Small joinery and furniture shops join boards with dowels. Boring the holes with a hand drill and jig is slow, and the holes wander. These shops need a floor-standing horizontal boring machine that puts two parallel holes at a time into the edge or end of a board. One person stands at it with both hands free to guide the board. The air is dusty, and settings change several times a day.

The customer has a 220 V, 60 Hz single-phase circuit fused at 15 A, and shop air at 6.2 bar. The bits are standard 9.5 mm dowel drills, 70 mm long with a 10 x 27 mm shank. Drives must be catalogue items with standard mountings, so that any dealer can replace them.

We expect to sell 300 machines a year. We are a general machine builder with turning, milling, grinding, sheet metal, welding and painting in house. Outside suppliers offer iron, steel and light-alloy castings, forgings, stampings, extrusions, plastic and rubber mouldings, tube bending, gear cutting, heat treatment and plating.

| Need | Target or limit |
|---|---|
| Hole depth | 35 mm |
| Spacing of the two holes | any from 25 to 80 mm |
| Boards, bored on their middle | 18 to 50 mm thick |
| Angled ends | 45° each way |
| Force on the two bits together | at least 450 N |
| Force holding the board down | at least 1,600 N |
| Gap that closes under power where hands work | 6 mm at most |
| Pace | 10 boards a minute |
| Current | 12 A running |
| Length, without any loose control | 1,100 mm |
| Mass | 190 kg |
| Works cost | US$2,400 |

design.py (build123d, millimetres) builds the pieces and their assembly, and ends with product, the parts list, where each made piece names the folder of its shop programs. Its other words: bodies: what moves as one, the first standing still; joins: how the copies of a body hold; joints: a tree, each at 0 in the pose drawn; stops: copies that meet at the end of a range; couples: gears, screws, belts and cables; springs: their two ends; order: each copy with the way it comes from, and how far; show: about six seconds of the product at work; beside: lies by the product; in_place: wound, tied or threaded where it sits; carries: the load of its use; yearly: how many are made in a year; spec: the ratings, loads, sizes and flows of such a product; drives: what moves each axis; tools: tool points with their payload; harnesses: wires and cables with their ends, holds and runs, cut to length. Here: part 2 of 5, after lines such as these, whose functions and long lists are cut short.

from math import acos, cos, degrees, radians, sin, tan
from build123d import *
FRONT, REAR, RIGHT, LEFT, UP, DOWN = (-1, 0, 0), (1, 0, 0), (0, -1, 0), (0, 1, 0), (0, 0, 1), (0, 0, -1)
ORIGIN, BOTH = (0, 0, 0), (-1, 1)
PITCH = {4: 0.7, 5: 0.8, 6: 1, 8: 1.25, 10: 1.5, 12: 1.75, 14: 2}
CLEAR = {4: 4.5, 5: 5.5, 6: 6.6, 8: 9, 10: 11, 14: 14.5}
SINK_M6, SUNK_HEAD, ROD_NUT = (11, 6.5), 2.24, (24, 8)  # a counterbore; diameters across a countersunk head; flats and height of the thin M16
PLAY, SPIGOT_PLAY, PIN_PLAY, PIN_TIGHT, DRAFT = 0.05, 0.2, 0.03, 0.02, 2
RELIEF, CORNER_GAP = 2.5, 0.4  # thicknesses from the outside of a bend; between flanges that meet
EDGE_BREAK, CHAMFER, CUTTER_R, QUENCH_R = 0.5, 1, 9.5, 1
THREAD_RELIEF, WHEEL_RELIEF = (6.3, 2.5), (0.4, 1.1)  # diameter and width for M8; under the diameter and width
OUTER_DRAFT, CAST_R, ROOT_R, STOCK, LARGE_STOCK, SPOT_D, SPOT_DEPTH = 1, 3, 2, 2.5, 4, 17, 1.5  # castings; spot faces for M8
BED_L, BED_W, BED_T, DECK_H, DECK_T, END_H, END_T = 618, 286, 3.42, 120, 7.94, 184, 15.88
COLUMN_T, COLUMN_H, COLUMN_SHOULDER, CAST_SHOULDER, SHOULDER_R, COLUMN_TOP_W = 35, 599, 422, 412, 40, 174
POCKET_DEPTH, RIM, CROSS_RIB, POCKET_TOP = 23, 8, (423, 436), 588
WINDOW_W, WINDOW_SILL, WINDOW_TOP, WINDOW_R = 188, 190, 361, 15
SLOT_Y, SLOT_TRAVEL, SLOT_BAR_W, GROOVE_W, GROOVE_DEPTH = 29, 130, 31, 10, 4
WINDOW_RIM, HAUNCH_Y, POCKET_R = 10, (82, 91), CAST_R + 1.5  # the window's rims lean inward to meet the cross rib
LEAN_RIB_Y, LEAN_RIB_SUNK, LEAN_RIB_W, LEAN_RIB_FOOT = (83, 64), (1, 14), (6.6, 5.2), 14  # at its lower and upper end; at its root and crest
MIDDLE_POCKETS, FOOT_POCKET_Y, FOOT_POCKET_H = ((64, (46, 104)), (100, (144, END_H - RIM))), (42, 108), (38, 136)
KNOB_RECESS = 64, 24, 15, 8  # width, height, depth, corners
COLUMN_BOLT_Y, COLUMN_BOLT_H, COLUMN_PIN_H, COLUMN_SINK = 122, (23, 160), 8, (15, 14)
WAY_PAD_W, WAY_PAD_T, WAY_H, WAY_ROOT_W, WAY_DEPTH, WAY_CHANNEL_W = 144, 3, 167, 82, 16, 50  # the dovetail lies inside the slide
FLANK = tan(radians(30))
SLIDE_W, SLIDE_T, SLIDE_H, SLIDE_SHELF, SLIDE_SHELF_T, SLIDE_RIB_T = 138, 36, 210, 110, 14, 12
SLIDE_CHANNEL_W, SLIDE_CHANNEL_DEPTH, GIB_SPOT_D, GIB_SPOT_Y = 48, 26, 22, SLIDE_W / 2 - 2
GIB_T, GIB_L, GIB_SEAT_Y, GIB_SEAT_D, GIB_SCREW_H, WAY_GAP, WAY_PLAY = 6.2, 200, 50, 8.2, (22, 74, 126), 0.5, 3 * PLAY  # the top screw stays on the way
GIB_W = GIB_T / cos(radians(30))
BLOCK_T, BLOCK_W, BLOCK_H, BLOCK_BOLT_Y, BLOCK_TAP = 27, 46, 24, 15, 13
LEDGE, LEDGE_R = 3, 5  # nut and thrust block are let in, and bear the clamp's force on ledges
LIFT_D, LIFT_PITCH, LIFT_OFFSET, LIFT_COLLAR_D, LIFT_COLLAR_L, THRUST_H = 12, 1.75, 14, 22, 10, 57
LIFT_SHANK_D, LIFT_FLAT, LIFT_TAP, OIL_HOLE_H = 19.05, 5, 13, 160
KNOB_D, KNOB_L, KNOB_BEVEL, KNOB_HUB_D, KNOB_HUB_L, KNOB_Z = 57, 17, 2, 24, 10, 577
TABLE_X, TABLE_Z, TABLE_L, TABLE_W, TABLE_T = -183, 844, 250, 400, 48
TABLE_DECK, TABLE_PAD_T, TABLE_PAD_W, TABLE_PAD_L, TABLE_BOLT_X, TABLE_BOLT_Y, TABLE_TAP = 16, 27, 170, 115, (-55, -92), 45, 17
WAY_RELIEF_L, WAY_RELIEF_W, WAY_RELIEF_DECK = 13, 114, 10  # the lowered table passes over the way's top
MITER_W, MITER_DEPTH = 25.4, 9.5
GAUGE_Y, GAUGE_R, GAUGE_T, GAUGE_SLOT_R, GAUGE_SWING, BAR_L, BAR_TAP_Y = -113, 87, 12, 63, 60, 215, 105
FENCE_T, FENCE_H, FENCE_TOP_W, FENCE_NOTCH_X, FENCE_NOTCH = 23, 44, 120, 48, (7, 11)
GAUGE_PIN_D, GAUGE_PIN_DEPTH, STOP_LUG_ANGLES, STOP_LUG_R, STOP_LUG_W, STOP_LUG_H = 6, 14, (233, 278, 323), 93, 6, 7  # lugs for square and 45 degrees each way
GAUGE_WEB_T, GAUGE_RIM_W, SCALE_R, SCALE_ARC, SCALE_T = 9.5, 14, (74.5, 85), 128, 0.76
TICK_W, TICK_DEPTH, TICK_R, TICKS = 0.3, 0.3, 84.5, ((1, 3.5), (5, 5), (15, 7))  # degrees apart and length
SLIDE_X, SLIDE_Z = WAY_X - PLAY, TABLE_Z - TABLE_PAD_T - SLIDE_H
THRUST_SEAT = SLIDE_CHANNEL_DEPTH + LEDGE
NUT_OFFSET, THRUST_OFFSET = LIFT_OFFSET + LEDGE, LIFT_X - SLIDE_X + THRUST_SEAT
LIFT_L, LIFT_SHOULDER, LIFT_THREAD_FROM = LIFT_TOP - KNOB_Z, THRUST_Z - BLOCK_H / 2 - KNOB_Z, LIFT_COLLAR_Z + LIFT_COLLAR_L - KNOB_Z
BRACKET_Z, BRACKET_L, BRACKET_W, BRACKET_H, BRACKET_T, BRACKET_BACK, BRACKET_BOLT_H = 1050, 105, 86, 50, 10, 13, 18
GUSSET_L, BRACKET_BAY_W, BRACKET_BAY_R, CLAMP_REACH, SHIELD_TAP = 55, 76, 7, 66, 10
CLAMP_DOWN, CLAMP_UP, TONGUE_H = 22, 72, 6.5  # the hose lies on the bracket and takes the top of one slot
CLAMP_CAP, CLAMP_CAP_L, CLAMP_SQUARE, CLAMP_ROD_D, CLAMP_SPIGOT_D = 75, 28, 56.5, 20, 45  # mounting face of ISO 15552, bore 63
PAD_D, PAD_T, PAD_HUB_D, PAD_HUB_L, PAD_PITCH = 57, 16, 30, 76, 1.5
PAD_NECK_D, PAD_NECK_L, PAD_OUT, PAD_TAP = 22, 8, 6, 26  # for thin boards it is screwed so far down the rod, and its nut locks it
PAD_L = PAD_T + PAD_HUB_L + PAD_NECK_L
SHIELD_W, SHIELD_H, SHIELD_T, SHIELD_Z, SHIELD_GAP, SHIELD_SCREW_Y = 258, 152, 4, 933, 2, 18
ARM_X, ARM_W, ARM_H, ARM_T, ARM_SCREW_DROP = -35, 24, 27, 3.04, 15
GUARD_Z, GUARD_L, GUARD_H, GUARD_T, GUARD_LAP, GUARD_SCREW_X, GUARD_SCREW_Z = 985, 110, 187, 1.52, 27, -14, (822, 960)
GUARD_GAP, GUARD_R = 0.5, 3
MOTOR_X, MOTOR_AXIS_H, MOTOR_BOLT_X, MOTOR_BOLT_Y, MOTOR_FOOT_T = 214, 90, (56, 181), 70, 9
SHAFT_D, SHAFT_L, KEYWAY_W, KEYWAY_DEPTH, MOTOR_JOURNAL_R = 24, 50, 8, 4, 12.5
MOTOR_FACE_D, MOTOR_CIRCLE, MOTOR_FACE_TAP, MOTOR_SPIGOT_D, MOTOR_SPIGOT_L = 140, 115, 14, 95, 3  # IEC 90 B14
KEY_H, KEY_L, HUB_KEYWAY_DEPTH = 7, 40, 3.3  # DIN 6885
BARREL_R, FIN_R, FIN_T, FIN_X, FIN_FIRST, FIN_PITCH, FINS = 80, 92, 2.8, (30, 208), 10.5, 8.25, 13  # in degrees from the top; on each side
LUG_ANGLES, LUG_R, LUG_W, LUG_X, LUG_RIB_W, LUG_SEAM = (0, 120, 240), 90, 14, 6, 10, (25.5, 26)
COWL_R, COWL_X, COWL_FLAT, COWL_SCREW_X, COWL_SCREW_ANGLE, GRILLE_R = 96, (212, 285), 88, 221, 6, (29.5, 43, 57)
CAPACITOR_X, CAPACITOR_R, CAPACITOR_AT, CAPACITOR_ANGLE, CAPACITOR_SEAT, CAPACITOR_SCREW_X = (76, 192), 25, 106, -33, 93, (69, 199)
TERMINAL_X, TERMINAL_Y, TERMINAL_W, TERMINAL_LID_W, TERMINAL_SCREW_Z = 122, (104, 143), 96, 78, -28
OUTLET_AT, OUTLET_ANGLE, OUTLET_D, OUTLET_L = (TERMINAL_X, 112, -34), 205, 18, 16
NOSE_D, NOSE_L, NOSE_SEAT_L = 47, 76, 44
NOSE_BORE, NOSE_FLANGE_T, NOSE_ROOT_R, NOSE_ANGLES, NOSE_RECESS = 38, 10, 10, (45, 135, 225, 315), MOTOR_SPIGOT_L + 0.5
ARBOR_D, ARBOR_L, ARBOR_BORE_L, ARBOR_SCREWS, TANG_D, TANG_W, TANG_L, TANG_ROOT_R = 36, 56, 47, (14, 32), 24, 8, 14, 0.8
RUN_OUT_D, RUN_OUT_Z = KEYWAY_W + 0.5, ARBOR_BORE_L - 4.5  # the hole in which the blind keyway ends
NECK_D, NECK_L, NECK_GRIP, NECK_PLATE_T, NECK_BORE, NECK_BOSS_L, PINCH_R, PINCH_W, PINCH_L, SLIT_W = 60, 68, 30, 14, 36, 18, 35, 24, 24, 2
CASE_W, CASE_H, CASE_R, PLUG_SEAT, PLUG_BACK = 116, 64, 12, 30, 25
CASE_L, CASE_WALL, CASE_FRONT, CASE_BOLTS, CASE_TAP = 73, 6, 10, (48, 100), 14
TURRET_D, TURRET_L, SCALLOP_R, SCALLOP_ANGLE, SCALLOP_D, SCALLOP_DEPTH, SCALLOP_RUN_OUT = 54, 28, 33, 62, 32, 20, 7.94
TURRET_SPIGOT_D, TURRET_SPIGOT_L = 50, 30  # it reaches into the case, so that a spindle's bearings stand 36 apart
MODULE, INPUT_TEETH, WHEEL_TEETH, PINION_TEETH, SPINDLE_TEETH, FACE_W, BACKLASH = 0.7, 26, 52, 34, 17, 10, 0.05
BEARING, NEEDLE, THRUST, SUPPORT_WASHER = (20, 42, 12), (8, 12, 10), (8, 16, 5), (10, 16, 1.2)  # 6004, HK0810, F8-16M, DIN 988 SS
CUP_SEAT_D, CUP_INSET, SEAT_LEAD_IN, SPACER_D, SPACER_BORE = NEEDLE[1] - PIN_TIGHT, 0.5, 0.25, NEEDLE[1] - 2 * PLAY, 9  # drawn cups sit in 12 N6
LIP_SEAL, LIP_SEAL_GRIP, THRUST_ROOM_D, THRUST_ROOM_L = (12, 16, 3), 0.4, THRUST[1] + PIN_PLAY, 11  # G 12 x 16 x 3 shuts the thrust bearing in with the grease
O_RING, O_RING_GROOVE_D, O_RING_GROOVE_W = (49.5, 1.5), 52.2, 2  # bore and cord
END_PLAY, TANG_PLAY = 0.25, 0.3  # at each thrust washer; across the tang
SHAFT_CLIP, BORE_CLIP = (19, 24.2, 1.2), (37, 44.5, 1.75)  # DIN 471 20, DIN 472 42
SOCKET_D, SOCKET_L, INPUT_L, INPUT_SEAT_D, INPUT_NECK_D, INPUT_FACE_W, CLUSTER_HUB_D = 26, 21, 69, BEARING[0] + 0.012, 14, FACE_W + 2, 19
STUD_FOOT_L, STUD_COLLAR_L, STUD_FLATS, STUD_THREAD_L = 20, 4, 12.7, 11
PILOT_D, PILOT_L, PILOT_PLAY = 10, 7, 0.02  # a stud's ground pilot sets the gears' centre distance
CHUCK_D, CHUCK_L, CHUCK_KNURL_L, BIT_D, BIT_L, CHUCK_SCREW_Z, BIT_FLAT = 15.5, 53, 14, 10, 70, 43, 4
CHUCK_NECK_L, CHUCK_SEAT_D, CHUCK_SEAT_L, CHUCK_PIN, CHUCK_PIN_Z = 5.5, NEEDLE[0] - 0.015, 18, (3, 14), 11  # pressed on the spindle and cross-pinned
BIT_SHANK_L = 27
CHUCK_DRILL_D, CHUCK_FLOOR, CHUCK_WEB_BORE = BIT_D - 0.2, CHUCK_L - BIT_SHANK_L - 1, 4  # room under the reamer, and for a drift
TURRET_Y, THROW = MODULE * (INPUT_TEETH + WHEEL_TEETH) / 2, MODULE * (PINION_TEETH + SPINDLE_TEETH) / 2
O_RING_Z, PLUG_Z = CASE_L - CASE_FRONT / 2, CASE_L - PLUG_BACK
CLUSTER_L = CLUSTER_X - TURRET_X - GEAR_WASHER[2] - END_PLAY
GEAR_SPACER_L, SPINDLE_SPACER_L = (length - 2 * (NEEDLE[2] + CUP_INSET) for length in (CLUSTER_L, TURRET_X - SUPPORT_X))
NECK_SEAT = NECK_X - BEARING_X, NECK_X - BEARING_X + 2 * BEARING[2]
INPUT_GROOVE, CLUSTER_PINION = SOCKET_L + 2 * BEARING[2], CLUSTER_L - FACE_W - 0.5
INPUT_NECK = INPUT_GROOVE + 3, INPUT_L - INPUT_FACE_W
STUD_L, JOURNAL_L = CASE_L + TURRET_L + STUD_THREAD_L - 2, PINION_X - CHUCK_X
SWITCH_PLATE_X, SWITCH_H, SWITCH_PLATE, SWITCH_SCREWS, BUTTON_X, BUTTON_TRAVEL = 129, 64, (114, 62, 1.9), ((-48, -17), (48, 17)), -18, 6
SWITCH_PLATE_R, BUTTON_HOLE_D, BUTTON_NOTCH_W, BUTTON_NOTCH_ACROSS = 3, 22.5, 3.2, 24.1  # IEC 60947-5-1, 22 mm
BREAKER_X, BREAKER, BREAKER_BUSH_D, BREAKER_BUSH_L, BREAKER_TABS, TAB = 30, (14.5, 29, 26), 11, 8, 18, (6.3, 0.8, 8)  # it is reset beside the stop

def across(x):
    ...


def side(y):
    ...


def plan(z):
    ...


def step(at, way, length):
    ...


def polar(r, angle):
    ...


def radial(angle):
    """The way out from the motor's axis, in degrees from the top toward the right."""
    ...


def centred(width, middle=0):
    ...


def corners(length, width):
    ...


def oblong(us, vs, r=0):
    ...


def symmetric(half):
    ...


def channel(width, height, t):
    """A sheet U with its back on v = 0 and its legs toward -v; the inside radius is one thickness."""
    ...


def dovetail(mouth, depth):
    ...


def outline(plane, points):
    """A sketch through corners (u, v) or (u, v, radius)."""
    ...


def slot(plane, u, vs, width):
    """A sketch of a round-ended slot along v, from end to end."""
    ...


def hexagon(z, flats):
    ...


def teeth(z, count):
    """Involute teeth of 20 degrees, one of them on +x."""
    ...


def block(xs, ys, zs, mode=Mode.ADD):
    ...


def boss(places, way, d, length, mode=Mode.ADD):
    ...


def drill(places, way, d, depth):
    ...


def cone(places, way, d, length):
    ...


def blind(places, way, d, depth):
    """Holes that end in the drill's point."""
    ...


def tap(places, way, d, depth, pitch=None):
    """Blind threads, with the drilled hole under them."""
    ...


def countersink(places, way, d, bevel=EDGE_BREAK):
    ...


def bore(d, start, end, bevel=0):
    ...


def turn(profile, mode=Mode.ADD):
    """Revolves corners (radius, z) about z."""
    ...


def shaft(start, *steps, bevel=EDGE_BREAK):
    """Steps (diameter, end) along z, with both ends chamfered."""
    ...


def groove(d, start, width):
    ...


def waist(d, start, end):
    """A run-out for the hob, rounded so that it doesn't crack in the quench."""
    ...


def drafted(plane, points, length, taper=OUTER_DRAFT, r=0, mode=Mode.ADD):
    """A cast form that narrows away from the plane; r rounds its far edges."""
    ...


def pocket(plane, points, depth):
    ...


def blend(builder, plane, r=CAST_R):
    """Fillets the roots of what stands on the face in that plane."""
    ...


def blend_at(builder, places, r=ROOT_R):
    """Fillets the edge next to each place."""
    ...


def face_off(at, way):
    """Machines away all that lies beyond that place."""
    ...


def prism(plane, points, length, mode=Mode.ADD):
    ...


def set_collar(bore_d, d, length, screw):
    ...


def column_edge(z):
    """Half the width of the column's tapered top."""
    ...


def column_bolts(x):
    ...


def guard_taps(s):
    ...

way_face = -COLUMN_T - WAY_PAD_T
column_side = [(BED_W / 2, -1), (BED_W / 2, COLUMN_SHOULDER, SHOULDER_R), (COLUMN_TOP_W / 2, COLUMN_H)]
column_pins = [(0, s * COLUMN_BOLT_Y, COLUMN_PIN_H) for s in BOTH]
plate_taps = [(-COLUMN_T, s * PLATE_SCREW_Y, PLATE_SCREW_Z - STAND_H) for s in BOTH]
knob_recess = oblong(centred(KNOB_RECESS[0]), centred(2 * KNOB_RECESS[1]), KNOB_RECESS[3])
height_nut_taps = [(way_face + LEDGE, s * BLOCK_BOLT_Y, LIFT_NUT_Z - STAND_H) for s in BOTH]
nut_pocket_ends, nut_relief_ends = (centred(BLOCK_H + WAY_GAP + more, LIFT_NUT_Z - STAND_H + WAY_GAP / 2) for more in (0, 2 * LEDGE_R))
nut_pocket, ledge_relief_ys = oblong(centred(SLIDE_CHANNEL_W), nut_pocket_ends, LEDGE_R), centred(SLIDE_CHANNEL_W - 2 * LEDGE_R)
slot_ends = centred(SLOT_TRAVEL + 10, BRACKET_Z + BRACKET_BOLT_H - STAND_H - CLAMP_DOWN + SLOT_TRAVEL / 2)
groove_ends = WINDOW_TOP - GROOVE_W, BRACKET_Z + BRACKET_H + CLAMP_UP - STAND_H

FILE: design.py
def column_casting():
    edge, frame, face = BED_W / 2, WINDOW_W / 2 + WINDOW_RIM, -COLUMN_T - LARGE_STOCK
    (low, high), (bar_in, bar_out), rear = CROSS_RIB, centred(SLOT_BAR_W, SLOT_Y), across(LARGE_STOCK)
    depth, floor = -POCKET_DEPTH - LARGE_STOCK, POCKET_DEPTH + 0.2
    with BuildPart() as casting:
        for x in (face, LARGE_STOCK):  # the mould parts at the pockets' floor
            drafted(across(-POCKET_DEPTH), symmetric([(column_edge(CAST_SHOULDER), 0), (column_edge(CAST_SHOULDER), CAST_SHOULDER), (COLUMN_TOP_W / 2, COLUMN_H, 6)]), x + POCKET_DEPTH)
            drafted(across(-POCKET_DEPTH), symmetric([(WINDOW_W / 2, WINDOW_SILL, 5), (WINDOW_W / 2, WINDOW_TOP, WINDOW_R)]), x + POCKET_DEPTH, -OUTER_DRAFT, mode=Mode.SUBTRACT)
        # Pad and rails of the dovetail way
        rail = WAY_CHANNEL_W / 2 - STOCK, WAY_ROOT_W / 2 + WAY_DEPTH * FLANK + STOCK
        for x, ys, top, t in [(face, centred(WAY_PAD_W + 2 * STOCK), END_H, WAY_PAD_T), *[(face - WAY_PAD_T, [s * y for y in rail], WAY_H, WAY_DEPTH) for s in BOTH]]:
            drafted(across(face), oblong(ys, (0.3, top + STOCK)), x - face - t)
            blend_at(casting, [(x, sum(ys) / 2, top + STOCK), *[(x, y, top / 2) for y in ys]])
        # Pockets and ribs in the back
        pockets = [oblong((-bar_in, bar_in), (high, POCKET_TOP)), symmetric([(frame - RIM, WINDOW_TOP + RIM), (HAUNCH_Y[0], low)]), *[oblong(centred(w), zs) for w, zs in MIDDLE_POCKETS]]
        (inner, outer), (ledge, roof), (root, crest) = FOOT_POCKET_Y, FOOT_POCKET_H, LEAN_RIB_W
        for s in BOTH:
            upper = [(bar_out, high), (column_edge(high) - RIM, high), (column_edge(POCKET_TOP) - RIM, POCKET_TOP), (bar_out, POCKET_TOP)]
            leg = [(frame, WINDOW_SILL), (edge - RIM, WINDOW_SILL), (edge - RIM, low), (HAUNCH_Y[1], low), (frame, WINDOW_TOP + RIM)]
            foot = [(inner, RIM), (outer, RIM), (outer, ledge), (edge - RIM, ledge), (edge - RIM, roof), (inner, roof)]
            pockets += [[(s * y, z) for y, z in points] for points in (upper, leg, foot)]
        for points in pockets:
            pocket(rear, [(y, z, POCKET_R) for y, z, *_ in points], depth)
        for s in BOTH:
            toe = [(LEAN_RIB_FOOT / 2, floor + 0.8), (LEAN_RIB_FOOT / 2, floor), (root / 2, floor, CAST_R)]
            ends = zip(LEAN_RIB_Y, (high - ROOT_R, POCKET_TOP + ROOT_R), LEAN_RIB_SUNK)
            loft([outline(plan(z), [(-x, s * y + v, *r) for v, x, *r in symmetric([*toe, (crest / 2, sunk, ROOT_R)])]) for y, z, sunk in ends])
            blend_at(casting, [(-POCKET_DEPTH / 2, s * LEAN_RIB_Y[0] + CAST_R, high)])
    return casting.part


def make_column():
    front = way_face - WAY_DEPTH
    with BuildPart() as column:
        add(column_casting())
        with BuildPart(mode=Mode.INTERSECT):  # what the mill leaves: the slab, the pad and its dovetail
            prism(across(-COLUMN_T), symmetric(column_side), COLUMN_T)
            block((way_face, -COLUMN_T), centred(WAY_PAD_W), (0, END_H))
            prism(plan(0), [(way_face + x, y) for y, x in dovetail(WAY_ROOT_W, WAY_DEPTH)], WAY_H)
        # Slots and tongue groove for the clamp bracket
        for s in BOTH:
            extrude(slot(across(0), s * SLOT_Y, slot_ends, CLEAR[10]), -COLUMN_T, mode=Mode.SUBTRACT)
        block((-COLUMN_T, GROOVE_DEPTH - COLUMN_T), centred(GROOVE_W), (WINDOW_TOP - 1, COLUMN_H), Mode.SUBTRACT)
        extrude(slot(across(-COLUMN_T), 0, groove_ends, GROOVE_W), TONGUE_H + WAY_GAP, mode=Mode.SUBTRACT)  # its deep part ends before the bracket nips the hose
        # Channel for the height screw, pocket for its nut and recess for its knob
        block((front, way_face), centred(WAY_CHANNEL_W), (0, WAY_H), Mode.SUBTRACT)
        prism(across(way_face), nut_pocket, LEDGE, Mode.SUBTRACT)
        for y in ledge_relief_ys:
            extrude(slot(across(way_face), y, nut_relief_ends, 2 * LEDGE_R), LEDGE, mode=Mode.SUBTRACT)
        prism(across(front), knob_recess, KNOB_RECESS[2] - COLUMN_T - front, Mode.SUBTRACT)
        # Screws and dowels
        tap(height_nut_taps, REAR, 6, BLOCK_TAP)
        drill(column_bolts(0), FRONT, CLEAR[8], COLUMN_T)
        drill(column_bolts(-COLUMN_T), REAR, *COLUMN_SINK)
        drill(column_pins, FRONT, 8, COLUMN_T)
        drill(plate_taps, REAR, 5, COLUMN_T - POCKET_DEPTH + 1)
        countersink(plate_taps, REAR, 5)
        for s in BOTH:
            drill(guard_taps(s), (0, -s, 0), 5, RIM + 2)
    return column.part


def table_bolts(z):
    return [(x, s * TABLE_BOLT_Y, z) for x in TABLE_BOLT_X for s in BOTH]


def gib_places(y):
    return [(-WAY_DEPTH / 2, -y, z) for z in GIB_SCREW_H]


def thrust_screws(x):
    return [(x, s * BLOCK_BOLT_Y, THRUST_H) for s in BOTH]


slide_mouth = -(WAY_ROOT_W + WAY_PLAY) / 2 - GIB_W - WAY_GAP, (WAY_ROOT_W + WAY_PLAY) / 2
thrust_ledge = THRUST_H + BLOCK_H / 2
ledge_relief_ends, oil_hole = (THRUST_H - BLOCK_H / 2, thrust_ledge + LEDGE_R), [(-SLIDE_CHANNEL_DEPTH, BLOCK_BOLT_Y, OIL_HOLE_H)]


def slide_casting():
    shelf, top, root = SLIDE_H - SLIDE_SHELF_T - SPOT_DEPTH, SLIDE_H + LARGE_STOCK, SLIDE_RIB_T / 2 + 1
    parting, rim = across(-SLIDE_T), oblong(centred(SLIDE_W), (0, top), CAST_R)
    with BuildPart() as casting:
        drafted(parting, rim, SLIDE_T - SLIDE_SHELF)
        prism(side(SLIDE_W / 2), [(-SLIDE_SHELF, 0), (-SLIDE_SHELF, shelf), (-SLIDE_T, shelf - 1.5), (-SLIDE_T, 0)], SLIDE_W, Mode.SUBTRACT)
        drafted(parting, rim, SLIDE_T + STOCK)
        with BuildPart():  # rib under the shelf
            prism(plan(0), [(x, y) for y, x in symmetric([(root, -SLIDE_T), (root - 1.5, -SLIDE_SHELF)])], SLIDE_H)
            prism(side(root), [(-SLIDE_T, 4), (-SLIDE_T, shelf + 1), (4 - SLIDE_SHELF, shelf + 1), (4 - SLIDE_SHELF, shelf - 4), (-SLIDE_T - 4, 4)], 2 * root, Mode.INTERSECT)
        roots = [(-SLIDE_T, SLIDE_W / 4, shelf), (-SLIDE_T, root, shelf / 2), (-2 * SLIDE_T, root, shelf)]
        blend_at(casting, [(-SLIDE_T, 0, 4), (4 - SLIDE_SHELF, 0, shelf), *[(x, s * y, z) for x, y, z in roots for s in BOTH]], CAST_R)
        for ys, depth in ((slide_mouth, WAY_DEPTH + WAY_GAP), (centred(SLIDE_CHANNEL_W), SLIDE_CHANNEL_DEPTH)):
            pocket(across(STOCK), oblong((ys[0] + STOCK, ys[1] - STOCK), (-SLIDE_H, 2 * SLIDE_H), 6), -depth)
    return casting.part


def make_slide():
    floor = -WAY_DEPTH - WAY_GAP
    with BuildPart() as slide:
        add(slide_casting())
        face_off(ORIGIN, REAR)
        face_off((0, 0, SLIDE_H), UP)
        prism(plan(0), [(x, y - s * x * FLANK) for s, y in zip(BOTH, slide_mouth) for x in (0, floor)[::s]], SLIDE_H, Mode.SUBTRACT)
        block((-SLIDE_CHANNEL_DEPTH, 0), centred(SLIDE_CHANNEL_W), (0, SLIDE_H), Mode.SUBTRACT)
        block((-THRUST_SEAT, 0), centred(SLIDE_CHANNEL_W), (0, thrust_ledge), Mode.SUBTRACT)
        for y in ledge_relief_ys:
            extrude(slot(across(-THRUST_SEAT), y, ledge_relief_ends, 2 * LEDGE_R), LEDGE, mode=Mode.SUBTRACT)
        drill(gib_places(0), RIGHT, 8, SLIDE_W / 2)
        drill(gib_places(GIB_SPOT_Y), RIGHT, GIB_SPOT_D, 2 * SPOT_DEPTH)
        drill(oil_hole, FRONT, CLEAR[6], SLIDE_T - SLIDE_CHANNEL_DEPTH)  # an oil can reaches the height screw
        drill(thrust_screws(0), FRONT, CLEAR[6], SLIDE_T)
        drill(thrust_screws(SPOT_DEPTH - SLIDE_T), FRONT, SINK_M6[0], SPOT_DEPTH)
        drill(table_bolts(SLIDE_H), DOWN, CLEAR[8], SLIDE_SHELF_T)
        drill(table_bolts(SLIDE_H - SLIDE_SHELF_T), DOWN, SPOT_D, 2 * SPOT_DEPTH)
    return slide.part


def gib_flank(x):
    return x * FLANK - (WAY_ROOT_W + WAY_PLAY) / 2


def make_gib():
    near, far = -WAY_GAP, WAY_GAP - WAY_DEPTH
    with BuildPart() as gib:
        prism(plan(0), [(near, gib_flank(near)), (far, gib_flank(far)), (far, gib_flank(far) - GIB_W), (near, gib_flank(near) - GIB_W)], GIB_L)
        drill(gib_places(GIB_SEAT_Y), RIGHT, GIB_SEAT_D, GIB_W)
    return gib.part


def screw_block(axis):
    with BuildPart() as body:
        block((0, BLOCK_T), centred(BLOCK_W), centred(BLOCK_H))
        drill([(axis, 0, -BLOCK_H / 2)], UP, LIFT_D, BLOCK_H)
    return body.part


def make_height_nut():
    with BuildPart() as nut:
        add(screw_block(NUT_OFFSET))
        bolts = [(BLOCK_T, s * BLOCK_BOLT_Y, 0) for s in BOTH]
        drill(bolts, FRONT, CLEAR[6], BLOCK_T)
        drill(bolts, FRONT, *SINK_M6)
    return nut.part


def make_thrust_block():
    with BuildPart() as body:
        add(screw_block(THRUST_OFFSET))
        tap([(0, s * BLOCK_BOLT_Y, 0) for s in BOTH], REAR, 6, BLOCK_TAP)
    return body.part


def make_height_screw():
    with BuildPart() as screw:
        shaft(0, (LIFT_D - PLAY, KNOB_L + KNOB_HUB_L), (LIFT_SHANK_D, LIFT_SHOULDER), (LIFT_D - PLAY, LIFT_THREAD_FROM), (LIFT_D, LIFT_L), bevel=CHAMFER)
        block((LIFT_FLAT, LIFT_D), centred(LIFT_D), (KNOB_L + 1, KNOB_L + KNOB_HUB_L - 1), Mode.SUBTRACT)
        tap([(0, 0, LIFT_L)], DOWN, 6, LIFT_TAP)
    return screw.part


def make_height_collar():
    return set_collar(LIFT_D, LIFT_COLLAR_D, LIFT_COLLAR_L, 5)


def make_height_knob():  # knurled rim
    with BuildPart() as knob:
        shaft(0, (KNOB_D, KNOB_L), bevel=KNOB_BEVEL)
        boss([(0, 0, KNOB_L)], UP, KNOB_HUB_D, KNOB_HUB_L)
        bore(LIFT_D, 0, KNOB_L + KNOB_HUB_L)
        drill([(0, 0, KNOB_L + KNOB_HUB_L / 2)], REAR, 5, KNOB_HUB_D / 2)
    return knob.part


table_pad = (TABLE_L / 2 - TABLE_PAD_L, TABLE_L / 2), centred(SLIDE_W + 2 * CAST_R)
way_relief = (TABLE_L / 2 - WAY_RELIEF_L, TABLE_L), centred(WAY_RELIEF_W)
table_taps = [step(at, REAR, SLIDE_X - TABLE_X) for at in table_bolts(-TABLE_PAD_T)]


def table_casting():
    x, y, pad = TABLE_L / 2 - RIM, TABLE_W / 2 - RIM, table_pad[0][0] - RIM
    with BuildPart() as casting:
        for z in (LARGE_STOCK, -TABLE_T):  # the mould parts under the deck
            drafted(plan(-TABLE_DECK), oblong(centred(TABLE_L + 2 * LARGE_STOCK), centred(TABLE_W), 2), z + TABLE_DECK)
        for s in BOTH:
            for xs in ((-x, -RIM / 2), (RIM / 2, x)):
                pocket(plan(-TABLE_T), oblong(xs, (s * (TABLE_PAD_W / 2 + RIM), s * y), 6), TABLE_T - TABLE_DECK)
        pocket(plan(-TABLE_T), oblong((-x, pad - RIM), centred(TABLE_PAD_W), 6), TABLE_T - TABLE_DECK)
        pocket(plan(-TABLE_T), oblong((pad, TABLE_L), centred(TABLE_PAD_W), 6), TABLE_T - TABLE_PAD_T - STOCK)
    return casting.part


def make_table():
    with BuildPart() as table:
        add(table_casting())
        for at, way in ((ORIGIN, UP), ((-TABLE_L / 2, 0, 0), FRONT), ((TABLE_L / 2, 0, 0), REAR)):
            face_off(at, way)
        prism(plan(-TABLE_T), oblong((table_pad[0][0], TABLE_L), table_pad[1], CUTTER_R), TABLE_T - TABLE_PAD_T, Mode.SUBTRACT)
        prism(plan(-TABLE_PAD_T), oblong(*way_relief, CUTTER_R), TABLE_PAD_T - WAY_RELIEF_DECK, Mode.SUBTRACT)
        prism(side(TABLE_W / 2), dovetail(MITER_W, MITER_DEPTH), TABLE_W, Mode.SUBTRACT)
        prism(across(-TABLE_L / 2), dovetail(MITER_W, MITER_DEPTH), TABLE_L / 2, Mode.SUBTRACT)
        tap(table_taps, UP, 8, TABLE_TAP)
    return table.part


# Miter gauge

gauge_bar_taps = [(0, -GAUGE_SLOT_R, 0), (0, BAR_TAP_Y, 0)]
stop_lugs = [Plane(ORIGIN, x_dir=(*polar(1, angle), 0), z_dir=UP) for angle in STOP_LUG_ANGLES]
stop_lug_taps = [(tuple(lug.from_local_coords((STOP_LUG_R, -STOP_LUG_W / 2, STOP_LUG_H / 2))), tuple(lug.y_dir)) for lug in stop_lugs]


def make_gauge_bar():
    with BuildPart() as bar:
        prism(side(BAR_L - GAUGE_R), dovetail(MITER_W - SPIGOT_PLAY, MITER_DEPTH), BAR_L)
        drill([ORIGIN], DOWN, GAUGE_PIN_D - PIN_TIGHT, MITER_DEPTH)
        drill(gauge_bar_taps, DOWN, 8, MITER_DEPTH)
    return bar.part


def gauge_slot(z, width=CLEAR[8]):
    with BuildSketch(plan(z)) as sketch:
        SlotArc(Edge.make_circle(GAUGE_SLOT_R, start_angle=270.5 - GAUGE_SWING, end_angle=269.5 + GAUGE_SWING), width)
    return sketch.sketch


def gauge_head_casting():
    face, rear, (notch_w, notch_h) = FENCE_T / 2 + STOCK + 1, -FENCE_T / 2, FENCE_NOTCH
    with BuildPart() as casting:
        with BuildPart() as fence:
            prism(side(face), symmetric([(GAUGE_R + 2, -STOCK), (GAUGE_R + 2, GAUGE_T + 3), (FENCE_TOP_W / 2, FENCE_H, 4)]), face - rear)
            drafted(plan(-STOCK), oblong(centred(3 * GAUGE_R), (rear, face)), FENCE_H + STOCK, mode=Mode.INTERSECT)
            blend_at(fence, [(0, rear, FENCE_H)], CAST_R)
            for s in BOTH:
                notch = symmetric([(notch_w / 2, FENCE_H - notch_h, CAST_R), (notch_w / 2 + 0.5, FENCE_H + 1)])
                prism(side(face), [(s * FENCE_NOTCH_X + x, *rest) for x, *rest in notch], face - rear, Mode.SUBTRACT)
        # Quadrant, with a raised rim round the slot and the stop lugs
        block(centred(2 * GAUGE_R + 4), (-GAUGE_R - 2, 0), (-STOCK, GAUGE_WEB_T))
        blend_at(casting, [(0, rear, GAUGE_WEB_T)], CAST_R)
        turn([(0, -STOCK), (GAUGE_R + 0.5, -STOCK), (GAUGE_R - 1, FENCE_H + 1), (0, FENCE_H + 1)], Mode.INTERSECT)
        with BuildPart() as rim:
            extrude(gauge_slot(GAUGE_WEB_T, GAUGE_RIM_W), GAUGE_T + STOCK - GAUGE_WEB_T, dir=UP)
            draft(rim.faces().filter_by(Axis.Z, reverse=True), plan(GAUGE_WEB_T), DRAFT)
        blend(casting, plan(GAUGE_WEB_T), ROOT_R)
        for lug in stop_lugs:
            drafted(lug.offset(-STOCK), oblong((GAUGE_R - 5, STOP_LUG_R + 5), centred(STOP_LUG_W + 0.4), 2.5), STOP_LUG_H + STOCK, r=2)
        blend_at(casting, [lug.from_local_coords((GAUGE_R, STOP_LUG_W / 2, 1)) for lug in stop_lugs])
    return casting.part


def make_gauge_head():
    with BuildPart() as head:
        add(gauge_head_casting())
        face_off(ORIGIN, DOWN)
        face_off((0, FENCE_T / 2, 0), LEFT)
        extrude(gauge_slot(GAUGE_T, GAUGE_RIM_W + 1), STOCK, dir=UP, mode=Mode.SUBTRACT)
        extrude(gauge_slot(0), GAUGE_T, dir=UP, mode=Mode.SUBTRACT)
        for at, way in stop_lug_taps:
            drill([step(at, way, -1)], way, 4, STOP_LUG_W + 2)
        blind([ORIGIN], UP, GAUGE_PIN_D - 0.2, GAUGE_PIN_DEPTH + 1)
        bore(GAUGE_PIN_D + PIN_PLAY, 0, GAUGE_PIN_DEPTH)
    return head.part


def make_gauge_scale():
    with BuildPart() as strip:
        revolve(outline(Plane.XZ.rotated((0, 0, 270 - SCALE_ARC / 2)), oblong(SCALE_R, (0, SCALE_T))), Axis.Z, SCALE_ARC)
        with BuildSketch(plan(SCALE_T)):
            for pitch, length in TICKS:
                with PolarLocations(TICK_R - length / 2, 2 * GAUGE_SWING // pitch + 1, 270 - GAUGE_SWING, 2 * GAUGE_SWING, endpoint=True):
                    Rectangle(length, TICK_W)
        extrude(amount=-TICK_DEPTH, mode=Mode.SUBTRACT)
    return strip.part


# Clamp and guards

bracket_taps = [(0, s * SLOT_Y, BRACKET_BOLT_H) for s in BOTH]
cylinder_holes = [(x - CLAMP_REACH, y, BRACKET_T) for x, y in corners(CLAMP_SQUARE, CLAMP_SQUARE)]  # ISO mounting 63
shield_taps = [(-BRACKET_L, s * SHIELD_SCREW_Y, BRACKET_T / 2) for s in BOTH]


def clamp_bracket_casting():
    front, shelf, top = -BRACKET_L - STOCK, BRACKET_T + STOCK, BRACKET_H + STOCK
    with BuildPart() as casting:
        drafted(plan(-STOCK), oblong((front, STOCK), centred(BRACKET_W)), top)
        drafted(plan(-STOCK), oblong((0, TONGUE_H + STOCK), centred(GROOVE_W + 2 * STOCK)), top)
        blend_at(casting, [(STOCK, y, BRACKET_H / 2) for y in centred(GROOVE_W + 2 * STOCK)])
        prism(side(BRACKET_W / 2), [(front, shelf), (-GUSSET_L, shelf), (-BRACKET_BACK, BRACKET_H), (front, BRACKET_H)], BRACKET_W, Mode.SUBTRACT)
        pocket(plan(BRACKET_H), oblong((2 * front, -BRACKET_BACK - 1.5), centred(BRACKET_BAY_W - 3), BRACKET_BAY_R), shelf - BRACKET_H)
        with BuildSketch(plan(shelf)), Locations((-CLAMP_REACH, 0)):
            Circle(CLAMP_SPIGOT_D / 2 - STOCK)
        extrude(amount=-shelf - STOCK, taper=DRAFT, mode=Mode.SUBTRACT)
    return casting.part


def bracket_tongue():
    return slot(across(0), 0, (PLAY, BRACKET_H - PLAY), GROOVE_W - 2 * PLAY)


def make_clamp_bracket():
    with BuildPart() as bracket:
        add(clamp_bracket_casting())
        for at, way in ((ORIGIN, DOWN), (ORIGIN, REAR), ((-BRACKET_L, 0, 0), FRONT)):
            face_off(at, way)
        block((-BRACKET_L, -GUSSET_L), centred(BRACKET_W), (BRACKET_T, BRACKET_H), Mode.SUBTRACT)
        prism(plan(BRACKET_T), oblong((-BRACKET_L, -BRACKET_BACK), centred(BRACKET_BAY_W), BRACKET_BAY_R), BRACKET_H, Mode.SUBTRACT)
        extrude(bracket_tongue(), TONGUE_H)
        drill(bracket_taps, FRONT, 10, BRACKET_BACK + 2 * PITCH[10])
        drill([(-CLAMP_REACH, 0, 0)], UP, CLAMP_SPIGOT_D + SPIGOT_PLAY, BRACKET_T)
        drill(cylinder_holes, DOWN, CLEAR[8], BRACKET_T)
        tap(shield_taps, REAR, 5, SHIELD_TAP)
    return bracket.part


def make_clamp_pad():
    with BuildPart() as pad:
        shaft(-PAD_L, (PAD_D, PAD_T - PAD_L), (PAD_HUB_D, -PAD_NECK_L), (PAD_NECK_D, 0), bevel=CHAMFER)
        tap([(0, 0, 0)], DOWN, 16, PAD_TAP, PAD_PITCH)  # for the rod thread M16 x 1.5
    return pad.part


def make_shield_arm():
    width = SHIELD_W - 2 * SHIELD_T
    with BuildPart() as arm:
        prism(across(-ARM_W / 2), channel(width, ARM_H, ARM_T), ARM_W)
        drill([(CLAMP_SQUARE / 2 - CLAMP_REACH - ARM_X, y, 0) for y in centred(CLAMP_SQUARE)], DOWN, CLEAR[8], ARM_T)
        drill([(0, width / 2, -ARM_SCREW_DROP)], RIGHT, 5, width)
    return arm.part


def make_shield():
    reach, level = BRACKET_L + SHIELD_T, BRACKET_Z - SHIELD_Z
    with BuildPart() as shield:
        prism(plan(0), [(-v, u, *r) for u, v, *r in channel(SHIELD_W, reach - SHIELD_GAP, SHIELD_T)], SHIELD_H)
        drill([(0, s * SHIELD_SCREW_Y, level + BRACKET_T / 2) for s in BOTH], REAR, CLEAR[5], SHIELD_T)
        drill([(reach + ARM_X, SHIELD_W / 2, level - ARM_SCREW_DROP)], RIGHT, CLEAR[5], SHIELD_W)
    return shield.part


def make_spindle_guard():
    width = BED_W + 2 * GUARD_T
    with BuildPart() as guard:
        prism(across(-GUARD_LAP), channel(width, GUARD_H, GUARD_T), GUARD_LAP + GUARD_L)
        block((-GUARD_LAP, GUARD_GAP), centred(width), (-RELIEF * GUARD_T, 0), Mode.SUBTRACT)
        fillet(guard.edges().filter_by(Axis.Y).group_by(Axis.Z)[0], GUARD_R)
        drill([(GUARD_SCREW_X, width / 2, z - GUARD_Z) for z in GUARD_SCREW_Z], RIGHT, CLEAR[5], width)
    return guard.part


def make_switch_plate():
    length, height, t = SWITCH_PLATE
    with BuildPart() as plate:
        prism(side(t), oblong(centred(length), centred(height), SWITCH_PLATE_R), t)
        drill([(BUTTON_X, 0, 0)], LEFT, BUTTON_HOLE_D, t)
        block(centred(BUTTON_NOTCH_W, BUTTON_X), (0, t), (0, BUTTON_NOTCH_ACROSS - BUTTON_HOLE_D / 2), Mode.SUBTRACT)
        drill([(BREAKER_X, 0, 0)], LEFT, BREAKER_BUSH_D + SPIGOT_PLAY, t)
        drill([(x, 0, z) for x, z in SWITCH_SCREWS], LEFT, CLEAR[4], t)
    return plate.part


# Spindle and head; each piece's z points at the work, its x up

nose_screws = [(*polar(MOTOR_CIRCLE / 2, a), NOSE_FLANGE_T) for a in NOSE_ANGLES]


def spindle_nose_casting():
    rim, tip = MOTOR_FACE_D / 2 + STOCK, NOSE_D / 2 + STOCK
    with BuildPart() as casting:
        turn([(0, -STOCK), (rim, -STOCK), (rim - 0.4, NOSE_FLANGE_T, 1.5), (tip + 1.5, NOSE_FLANGE_T, NOSE_ROOT_R), (tip, NOSE_L + STOCK), (0, NOSE_L + STOCK)])
        bore(NOSE_BORE - 2 * STOCK, -STOCK, NOSE_L + STOCK)
    return casting.part


def make_spindle_nose():
    with BuildPart() as nose:
        shaft(0, (MOTOR_FACE_D, NOSE_L - NOSE_SEAT_L), (NOSE_D - PIN_PLAY, NOSE_L), bevel=CHAMFER)
        add(spindle_nose_casting(), mode=Mode.INTERSECT)
        bore(NOSE_BORE, 0, NOSE_L)
        bore(MOTOR_SPIGOT_D, 0, NOSE_RECESS)  # IEC 90 B14 input
        drill(nose_screws, DOWN, CLEAR[8], NOSE_FLANGE_T)
        cone(nose_screws, DOWN, 8 * SUNK_HEAD, 4 * SUNK_HEAD)
    return nose.part


def make_drive_spindle():
    with BuildPart() as spindle:
        shaft(0, (ARBOR_D, ARBOR_L), (TANG_D, ARBOR_L + TANG_L))
        for s in BOTH:
            block(centred(ARBOR_D), (s * TANG_W / 2, s * ARBOR_D), (ARBOR_L, ARBOR_L + TANG_L), Mode.SUBTRACT)
        bore(SHAFT_D, 0, ARBOR_BORE_L)  # IEC 90 shaft
        countersink([ORIGIN], UP, SHAFT_D)
        drill([(0, 0, RUN_OUT_Z)], REAR, RUN_OUT_D, ARBOR_D / 2)
        block((0, SHAFT_D / 2 + HUB_KEYWAY_DEPTH), centred(KEYWAY_W), (0, RUN_OUT_Z), Mode.SUBTRACT)  # keyed hub 24
        drill([(0, 0, z) for z in ARBOR_SCREWS], RIGHT, 6, ARBOR_D / 2)
    return spindle.part


def case_bolts(z):
    return [(x, y, z) for x, y in corners(*CASE_BOLTS)]


def turret_axes(z):
    return [(0, s * TURRET_Y, z) for s in BOTH]

def head_neck_casting():
    root, front = NECK_L - NECK_PLATE_T - SPOT_DEPTH, NECK_L + STOCK
    with BuildPart() as casting:
        drafted(plan(front), oblong(centred(CASE_H), centred(CASE_W), CASE_R), root - front)
        turn([(0, root), (NECK_D / 2 - 0.4, root), (NECK_D / 2 - 1.8, -STOCK), (0, -STOCK)])
        drafted(plan(root), oblong(centred(PINCH_W + 5), (0, PINCH_R + 10), 5), -root - STOCK)  # rib for the pinch screw and one stud
        drafted(plan(root), oblong(centred(18), (0, -TURRET_Y - 9), 8), -NECK_BOSS_L, r=CAST_R)  # boss for the other
        blend_at(casting, [(0, -NECK_D / 2, root - NECK_BOSS_L), *[(x, NECK_D / 2 - 4, root / 2) for x in centred(PINCH_W + 4)]], CAST_R)
        blend(casting, plan(root), ROOT_R)
        bore(NECK_BORE - 2 * STOCK, -STOCK, front)
    return casting.part


def make_head_neck():
    pinch = [(PINCH_W / 2, PINCH_R, PINCH_L / 2)]
    with BuildPart() as neck:
        add(head_neck_casting())
        face_off(ORIGIN, DOWN)
        face_off((0, 0, NECK_L), UP)
        bore(NOSE_D, 0, NECK_GRIP)
        bore(BEARING[1], 0, NECK_SEAT[1])  # housing seat 6004
        bore(BORE_CLIP[1], NECK_SEAT[0] - BORE_CLIP[2] - 2 * PLAY, NECK_SEAT[0])
        bore(NECK_BORE, 0, NECK_L)
        for d, z in ((NOSE_D, 0), (BEARING[1], NECK_GRIP)):
            countersink([(0, 0, z)], UP, d)
        block(centred(SLIT_W), (0, NECK_D), (0, PINCH_L), Mode.SUBTRACT)
        block(centred(NECK_D), (0, NECK_D), (PINCH_L, PINCH_L + SLIT_W), Mode.SUBTRACT)
        drill(pinch, REAR, SINK_M6[0], STOCK)
        drill(pinch, FRONT, CLEAR[6], PINCH_W / 2)
        drill(pinch, FRONT, 6, PINCH_W + STOCK)
        drill(case_bolts(NECK_L), DOWN, CLEAR[5], NECK_PLATE_T)
        drill(case_bolts(NECK_L - NECK_PLATE_T), DOWN, SINK_M6[0], SPOT_DEPTH)
        tap(turret_axes(NECK_L), DOWN, 8, STUD_FOOT_L + 2)
        drill(turret_axes(NECK_L), DOWN, PILOT_D, PILOT_L + EDGE_BREAK)
    return neck.part


def gear_room(z):
    width = CASE_H - 2 * CASE_WALL
    return slot(plan(z), 0, centred(2 * TURRET_Y + width), width)


def head_case_casting():
    room, front = CASE_H - 2 * CASE_WALL - 3, CASE_L + STOCK
    with BuildPart() as casting:
        drafted(plan(front), oblong(centred(CASE_H + 1), centred(CASE_W + 1), CASE_R), -front - STOCK)
        pocket(plan(-STOCK), oblong(centred(room), centred(2 * TURRET_Y + room), room / 2 - 1), CASE_L - CASE_FRONT)
    return casting.part


def make_head_case():
    plug = [(PLUG_SEAT, 0, PLUG_Z)]
    with BuildPart() as case:
        add(head_case_casting())
        face_off(ORIGIN, DOWN)
        face_off((0, 0, CASE_L), UP)
        extrude(gear_room(0), CASE_L - CASE_FRONT, mode=Mode.SUBTRACT)
        drill(turret_axes(0), UP, TURRET_SPIGOT_D, CASE_L)
        countersink(turret_axes(CASE_L), DOWN, TURRET_SPIGOT_D)
        drill(turret_axes(O_RING_Z - O_RING_GROOVE_W / 2), UP, O_RING_GROOVE_D, O_RING_GROOVE_W)
        tap(case_bolts(0), UP, 5, CASE_TAP)
        drill(plug, REAR, SPOT_D, CAST_R)
        drill(plug, FRONT, 8, CASE_WALL)
    return case.part


scallops = [(*polar(SCALLOP_R, s * SCALLOP_ANGLE), TURRET_SPIGOT_L + TURRET_L) for s in BOTH]


def spindle_seat(z):
    return [(-THROW, 0, z)]


def make_turret():
    length = TURRET_SPIGOT_L + TURRET_L
    with BuildPart() as turret:
        shaft(0, (TURRET_SPIGOT_D - 3 * PLAY, TURRET_SPIGOT_L), (TURRET_D, length))
        with BuildPart(mode=Mode.PRIVATE) as scoop:
            turn([(0, 0), (SCALLOP_D / 2, 0), (SCALLOP_D / 2, -SCALLOP_DEPTH, SCALLOP_RUN_OUT), (0, -SCALLOP_DEPTH)])
        with Locations(*scallops):
            add(scoop.part, mode=Mode.SUBTRACT)
        bore(NEEDLE[0] + PIN_PLAY, 0, length)
        drill(spindle_seat(length), DOWN, CUP_SEAT_D, length)
        drill(spindle_seat(length), DOWN, THRUST_ROOM_D, THRUST_ROOM_L)
        countersink(spindle_seat(length), DOWN, THRUST_ROOM_D, SEAT_LEAD_IN)
        countersink(spindle_seat(length - THRUST_ROOM_L), DOWN, CUP_SEAT_D, SEAT_LEAD_IN)
    return turret.part


def make_input_shaft():
    with BuildPart() as part:
        shaft(0, (SOCKET_D, SOCKET_L), (INPUT_SEAT_D, INPUT_NECK[1]), (INPUT_NECK_D, INPUT_L - 1))  # shaft seat 6004
        waist(INPUT_NECK_D, *INPUT_NECK)
        groove(BEARING[0] - WHEEL_RELIEF[0], SOCKET_L, WHEEL_RELIEF[1])
        groove(SHAFT_CLIP[0], INPUT_GROOVE, SHAFT_CLIP[2] + 2 * PLAY)
        extrude(teeth(INPUT_NECK[1], INPUT_TEETH), INPUT_FACE_W, dir=UP)
        prism(across(-SOCKET_D / 2), oblong(centred(TANG_W + TANG_PLAY), (-1, TANG_L - 1), TANG_ROOT_R), SOCKET_D, Mode.SUBTRACT)
    return part.part


def make_cluster_gear():
    with BuildPart() as gear:
        boss([ORIGIN], UP, CLUSTER_HUB_D, CLUSTER_L)
        boss([ORIGIN], UP, CLUSTER_HUB_D + 2 * QUENCH_R, CLUSTER_PINION)
        waist(CLUSTER_HUB_D, FACE_W, CLUSTER_PINION)
        extrude(teeth(0, WHEEL_TEETH), FACE_W, dir=UP)
        extrude(teeth(CLUSTER_PINION, PINION_TEETH), FACE_W, dir=UP)
        bore(CUP_SEAT_D, 0, CLUSTER_L, EDGE_BREAK)
    return gear.part


def make_gear_spacer():
    return make_ring(SPACER_BORE, SPACER_D, GEAR_SPACER_L)


def make_spindle_spacer():
    return make_ring(SPACER_BORE, SPACER_D, SPINDLE_SPACER_L)


def make_turret_stud():
    with BuildPart() as stud:
        shaft(-STUD_FOOT_L, (8, -PILOT_L), (PILOT_D - PILOT_PLAY, 0), (NEEDLE[0], STUD_L))
        groove(THREAD_RELIEF[0], -PILOT_L, -THREAD_RELIEF[1])
        groove(PILOT_D - WHEEL_RELIEF[0], 0, -WHEEL_RELIEF[1])
        groove(NEEDLE[0] - WHEEL_RELIEF[0], STUD_COLLAR_L, WHEEL_RELIEF[1])
        extrude(hexagon(0, STUD_FLATS), STUD_COLLAR_L)
    return stud.part


def make_bit_spindle():
    with BuildPart() as spindle:
        shaft(-1, (NEEDLE[0], JOURNAL_L + CHUCK_SEAT_L))
        drill([(0, -NEEDLE[0] / 2, JOURNAL_L + CHUCK_PIN_Z)], LEFT, CHUCK_PIN[0] + PIN_PLAY, NEEDLE[0])
        groove(NEEDLE[0] - WHEEL_RELIEF[0], 0, WHEEL_RELIEF[1])
        extrude(teeth(-FACE_W, SPINDLE_TEETH), FACE_W, dir=UP)
    return spindle.part


def make_bit_chuck():
    with BuildPart() as chuck:
        shaft(0, (LIP_SEAL[0], CHUCK_NECK_L), (CHUCK_D, CHUCK_L))
        bore(CHUCK_WEB_BORE, 0, CHUCK_L)
        bore(CHUCK_SEAT_D, 0, CHUCK_SEAT_L + 1)
        drill([(0, -CHUCK_D / 2, CHUCK_PIN_Z)], LEFT, CHUCK_PIN[0] - PIN_TIGHT, CHUCK_D)
        bore(CHUCK_DRILL_D, CHUCK_FLOOR, CHUCK_L)
        bore(BIT_D, CHUCK_L - BIT_SHANK_L, CHUCK_L)  # dowel drill shank 10 x 27
        drill([(0, 0, CHUCK_SCREW_Z)], RIGHT, 5, CHUCK_D / 2)
    return chuck.part


# Bought: motor

def motor_foot(s):
    """A foot with its web, and a middle rib that is blended into it."""
    ends, sole, top = (MOTOR_BOLT_X[0] - 15, MOTOR_BOLT_X[1] + 15), -MOTOR_AXIS_H, MOTOR_FOOT_T - MOTOR_AXIS_H
    with BuildPart() as foot:
        prism(across(ends[0]), [(s * 46, sole), (s * 88, sole), (s * 88, top, 1.5), (s * 57, top, 3), (s * 57, -50), (s * 46, -50)], ends[1] - ends[0])
        prism(plan(sole), oblong(ends, (s * 40, s * 88), 5), MOTOR_AXIS_H, Mode.INTERSECT)
        with BuildPart():
            prism(across(ends[0]), [(s * 50, top - 1), (s * 86, top - 1), (s * 78, -68, 12), (s * 78, -46), (s * 50, -46)], ends[1] - ends[0])
            prism(side(MOTOR_AXIS_H), [(sum(ends) / 2 + x, *rest) for x, *rest in symmetric([(10, top - 1), (10, top), (3, top, 6), (3, -46)])], 2 * MOTOR_AXIS_H, Mode.INTERSECT)
    return foot.part


def make_motor_housing():
    with BuildPart() as motor:
        shield = [(0, MOTOR_JOURNAL_R), (0, 40), (-MOTOR_SPIGOT_L, 41), (-MOTOR_SPIGOT_L, MOTOR_SPIGOT_D / 2), (0, MOTOR_SPIGOT_D / 2), (0, MOTOR_FACE_D / 2), (6, 71), (6, 75), (9, 76), (9, 84, 3), (26, 85)]
        barrel = [(26, BARREL_R), (214, BARREL_R), (214, 83), (228, 83), (236, 40), (236, MOTOR_JOURNAL_R), (205, MOTOR_JOURNAL_R), (205, 42.5), (35, 42.5), (35, MOTOR_JOURNAL_R)]
        revolve(outline(Plane.XY, shield + barrel), Axis.X)
        spoke = lambda angle, t: Plane.XZ.rotated((angle, 0, 0)).offset(-t / 2)
        tilted = lambda x, angle: Plane((x, 0, 0), x_dir=radial(angle - 90), z_dir=REAR)
        for angle in (s * (FIN_FIRST + k * FIN_PITCH) for s in BOTH for k in range(FINS)):
            prism(spoke(angle, FIN_T), [(FIN_X[0], BARREL_R - 1), (FIN_X[1], BARREL_R - 1), (FIN_X[1] - 6, FIN_R, 5), (FIN_X[0] + 7, FIN_R, 5)], FIN_T)
        for angle in LUG_ANGLES:
            rib = (LUG_RIB_W, FIN_R - 1) if angle else (LUG_W - 1, FIN_R + 1)  # the top one is a wide band
            for xs, width, r in (((LUG_X, LUG_SEAM[0]), LUG_W, LUG_R + 5), ((LUG_SEAM[1], 40), LUG_W, LUG_R + 5), (FIN_X, *rib)):  # the end shield's ear, its boss and the rib behind
                prism(tilted(xs[0], angle), symmetric([(width / 2, BARREL_R - 4), (width / 2, r, 1.5)]), xs[1] - xs[0])
            way = radial(angle + COWL_SCREW_ANGLE)
            boss([step((COWL_SCREW_X, 0, 0), way, BARREL_R)], way, 10, COWL_R - 1.15 - BARREL_R)
            drill([step((COWL_SCREW_X, 0, 0), way, COWL_R - 10)], way, 5, 10)
            drill([step((LUG_X, 0, 0), radial(angle), LUG_R)], REAR, 5, 32)
        add([motor_foot(s) for s in BOTH])
        drill([(x, s * MOTOR_BOLT_Y, -MOTOR_AXIS_H) for x in MOTOR_BOLT_X for s in BOTH], UP, 10, MOTOR_FOOT_T)
        drill([(0, *polar(MOTOR_CIRCLE / 2, a)) for a in NOSE_ANGLES], REAR, 8, MOTOR_FACE_TAP + 2)
        # Capacitor cover on its seat
        with BuildPart() as cover:
            prism(tilted(CAPACITOR_X[0], CAPACITOR_ANGLE), symmetric([(CAPACITOR_R, 70), (CAPACITOR_R, CAPACITOR_AT + CAPACITOR_R, CAPACITOR_R - 1)]), CAPACITOR_X[1] - CAPACITOR_X[0])
            fillet(cover.faces().filter_by(Axis.X).edges(), CAST_R)
        prism(tilted(CAPACITOR_X[0] - 14, CAPACITOR_ANGLE), oblong(centred(16), (70, CAPACITOR_SEAT), 2), CAPACITOR_X[1] - CAPACITOR_X[0] + 28)
        drill([step((x, 0, 0), radial(CAPACITOR_ANGLE), CAPACITOR_SEAT - 10) for x in CAPACITOR_SCREW_X], radial(CAPACITOR_ANGLE), 5, 10)
        # Terminal box with its tapered lid and cord outlet
        square = lambda w, r: oblong(centred(w, TERMINAL_X), centred(w, 4), r)
        prism(side(TERMINAL_Y[0]), square(TERMINAL_W - 30, 6), TERMINAL_Y[0] - 68)
        prism(side(TERMINAL_Y[0]), square(TERMINAL_W + 3, 10), 8)
        loft([outline(side(y), square(w, 9)) for y, w in ((TERMINAL_Y[0], TERMINAL_W), (TERMINAL_Y[1] - 3, TERMINAL_LID_W + 5), (TERMINAL_Y[1], TERMINAL_LID_W))], ruled=True)
        boss([OUTLET_AT], radial(OUTLET_ANGLE), OUTLET_D, OUTLET_L)
        drill([(TERMINAL_X, TERMINAL_Y[1], TERMINAL_SCREW_Z)], RIGHT, 5, 10)
    return motor.part


def fan_cowl(wall):
    r, end = COWL_R - wall, COWL_X[1] - wall
    with BuildPart() as cowl:
        revolve(outline(Plane.XY, [(COWL_X[0], 0), (COWL_X[0], r), (end, r, 24.5 - wall), (end, 71 - wall), (end + 4, 68 - wall), (end + 4, 0)]), Axis.X)
        split(bisect_by=plan(wall - COWL_FLAT))
    return cowl.part


def make_motor_fan_cover():
    with BuildPart() as cover:
        add(fan_cowl(0))
        add(fan_cowl(1), mode=Mode.SUBTRACT)
        with BuildSketch(across(COWL_X[1])):
            for r in reversed(GRILLE_R):
                Circle(r + 3.5)
                Circle(r - 3.5, mode=Mode.SUBTRACT)
            for angle in range(0, 180, 45):
                Rectangle(2 * COWL_R, 6, rotation=angle, mode=Mode.SUBTRACT)
            Circle(3.5)
        extrude(amount=5, mode=Mode.SUBTRACT)
        for angle in LUG_ANGLES:
            drill([(COWL_SCREW_X, 0, 0)], radial(angle + COWL_SCREW_ANGLE), CLEAR[5], COWL_R + 1)
    return cover.part


def key_seat():
    return slot(across(SHAFT_D / 2 - KEYWAY_DEPTH), 0, centred(KEY_L, SHAFT_L / 2), KEYWAY_W)


def make_motor_rotor():
    with BuildPart() as rotor:
        shaft(-268, (2 * MOTOR_JOURNAL_R, -185), (84, -55), (2 * MOTOR_JOURNAL_R, 0), (SHAFT_D, SHAFT_L))
        extrude(key_seat(), KEYWAY_DEPTH, mode=Mode.SUBTRACT)  # keyed shaft 24
        boss([(0, 0, -245)], UP, 150, 3)
        with Locations((0, 0, -257)), PolarLocations(44, 9):
            Box(66, 2.5, 26)
    return rotor.part
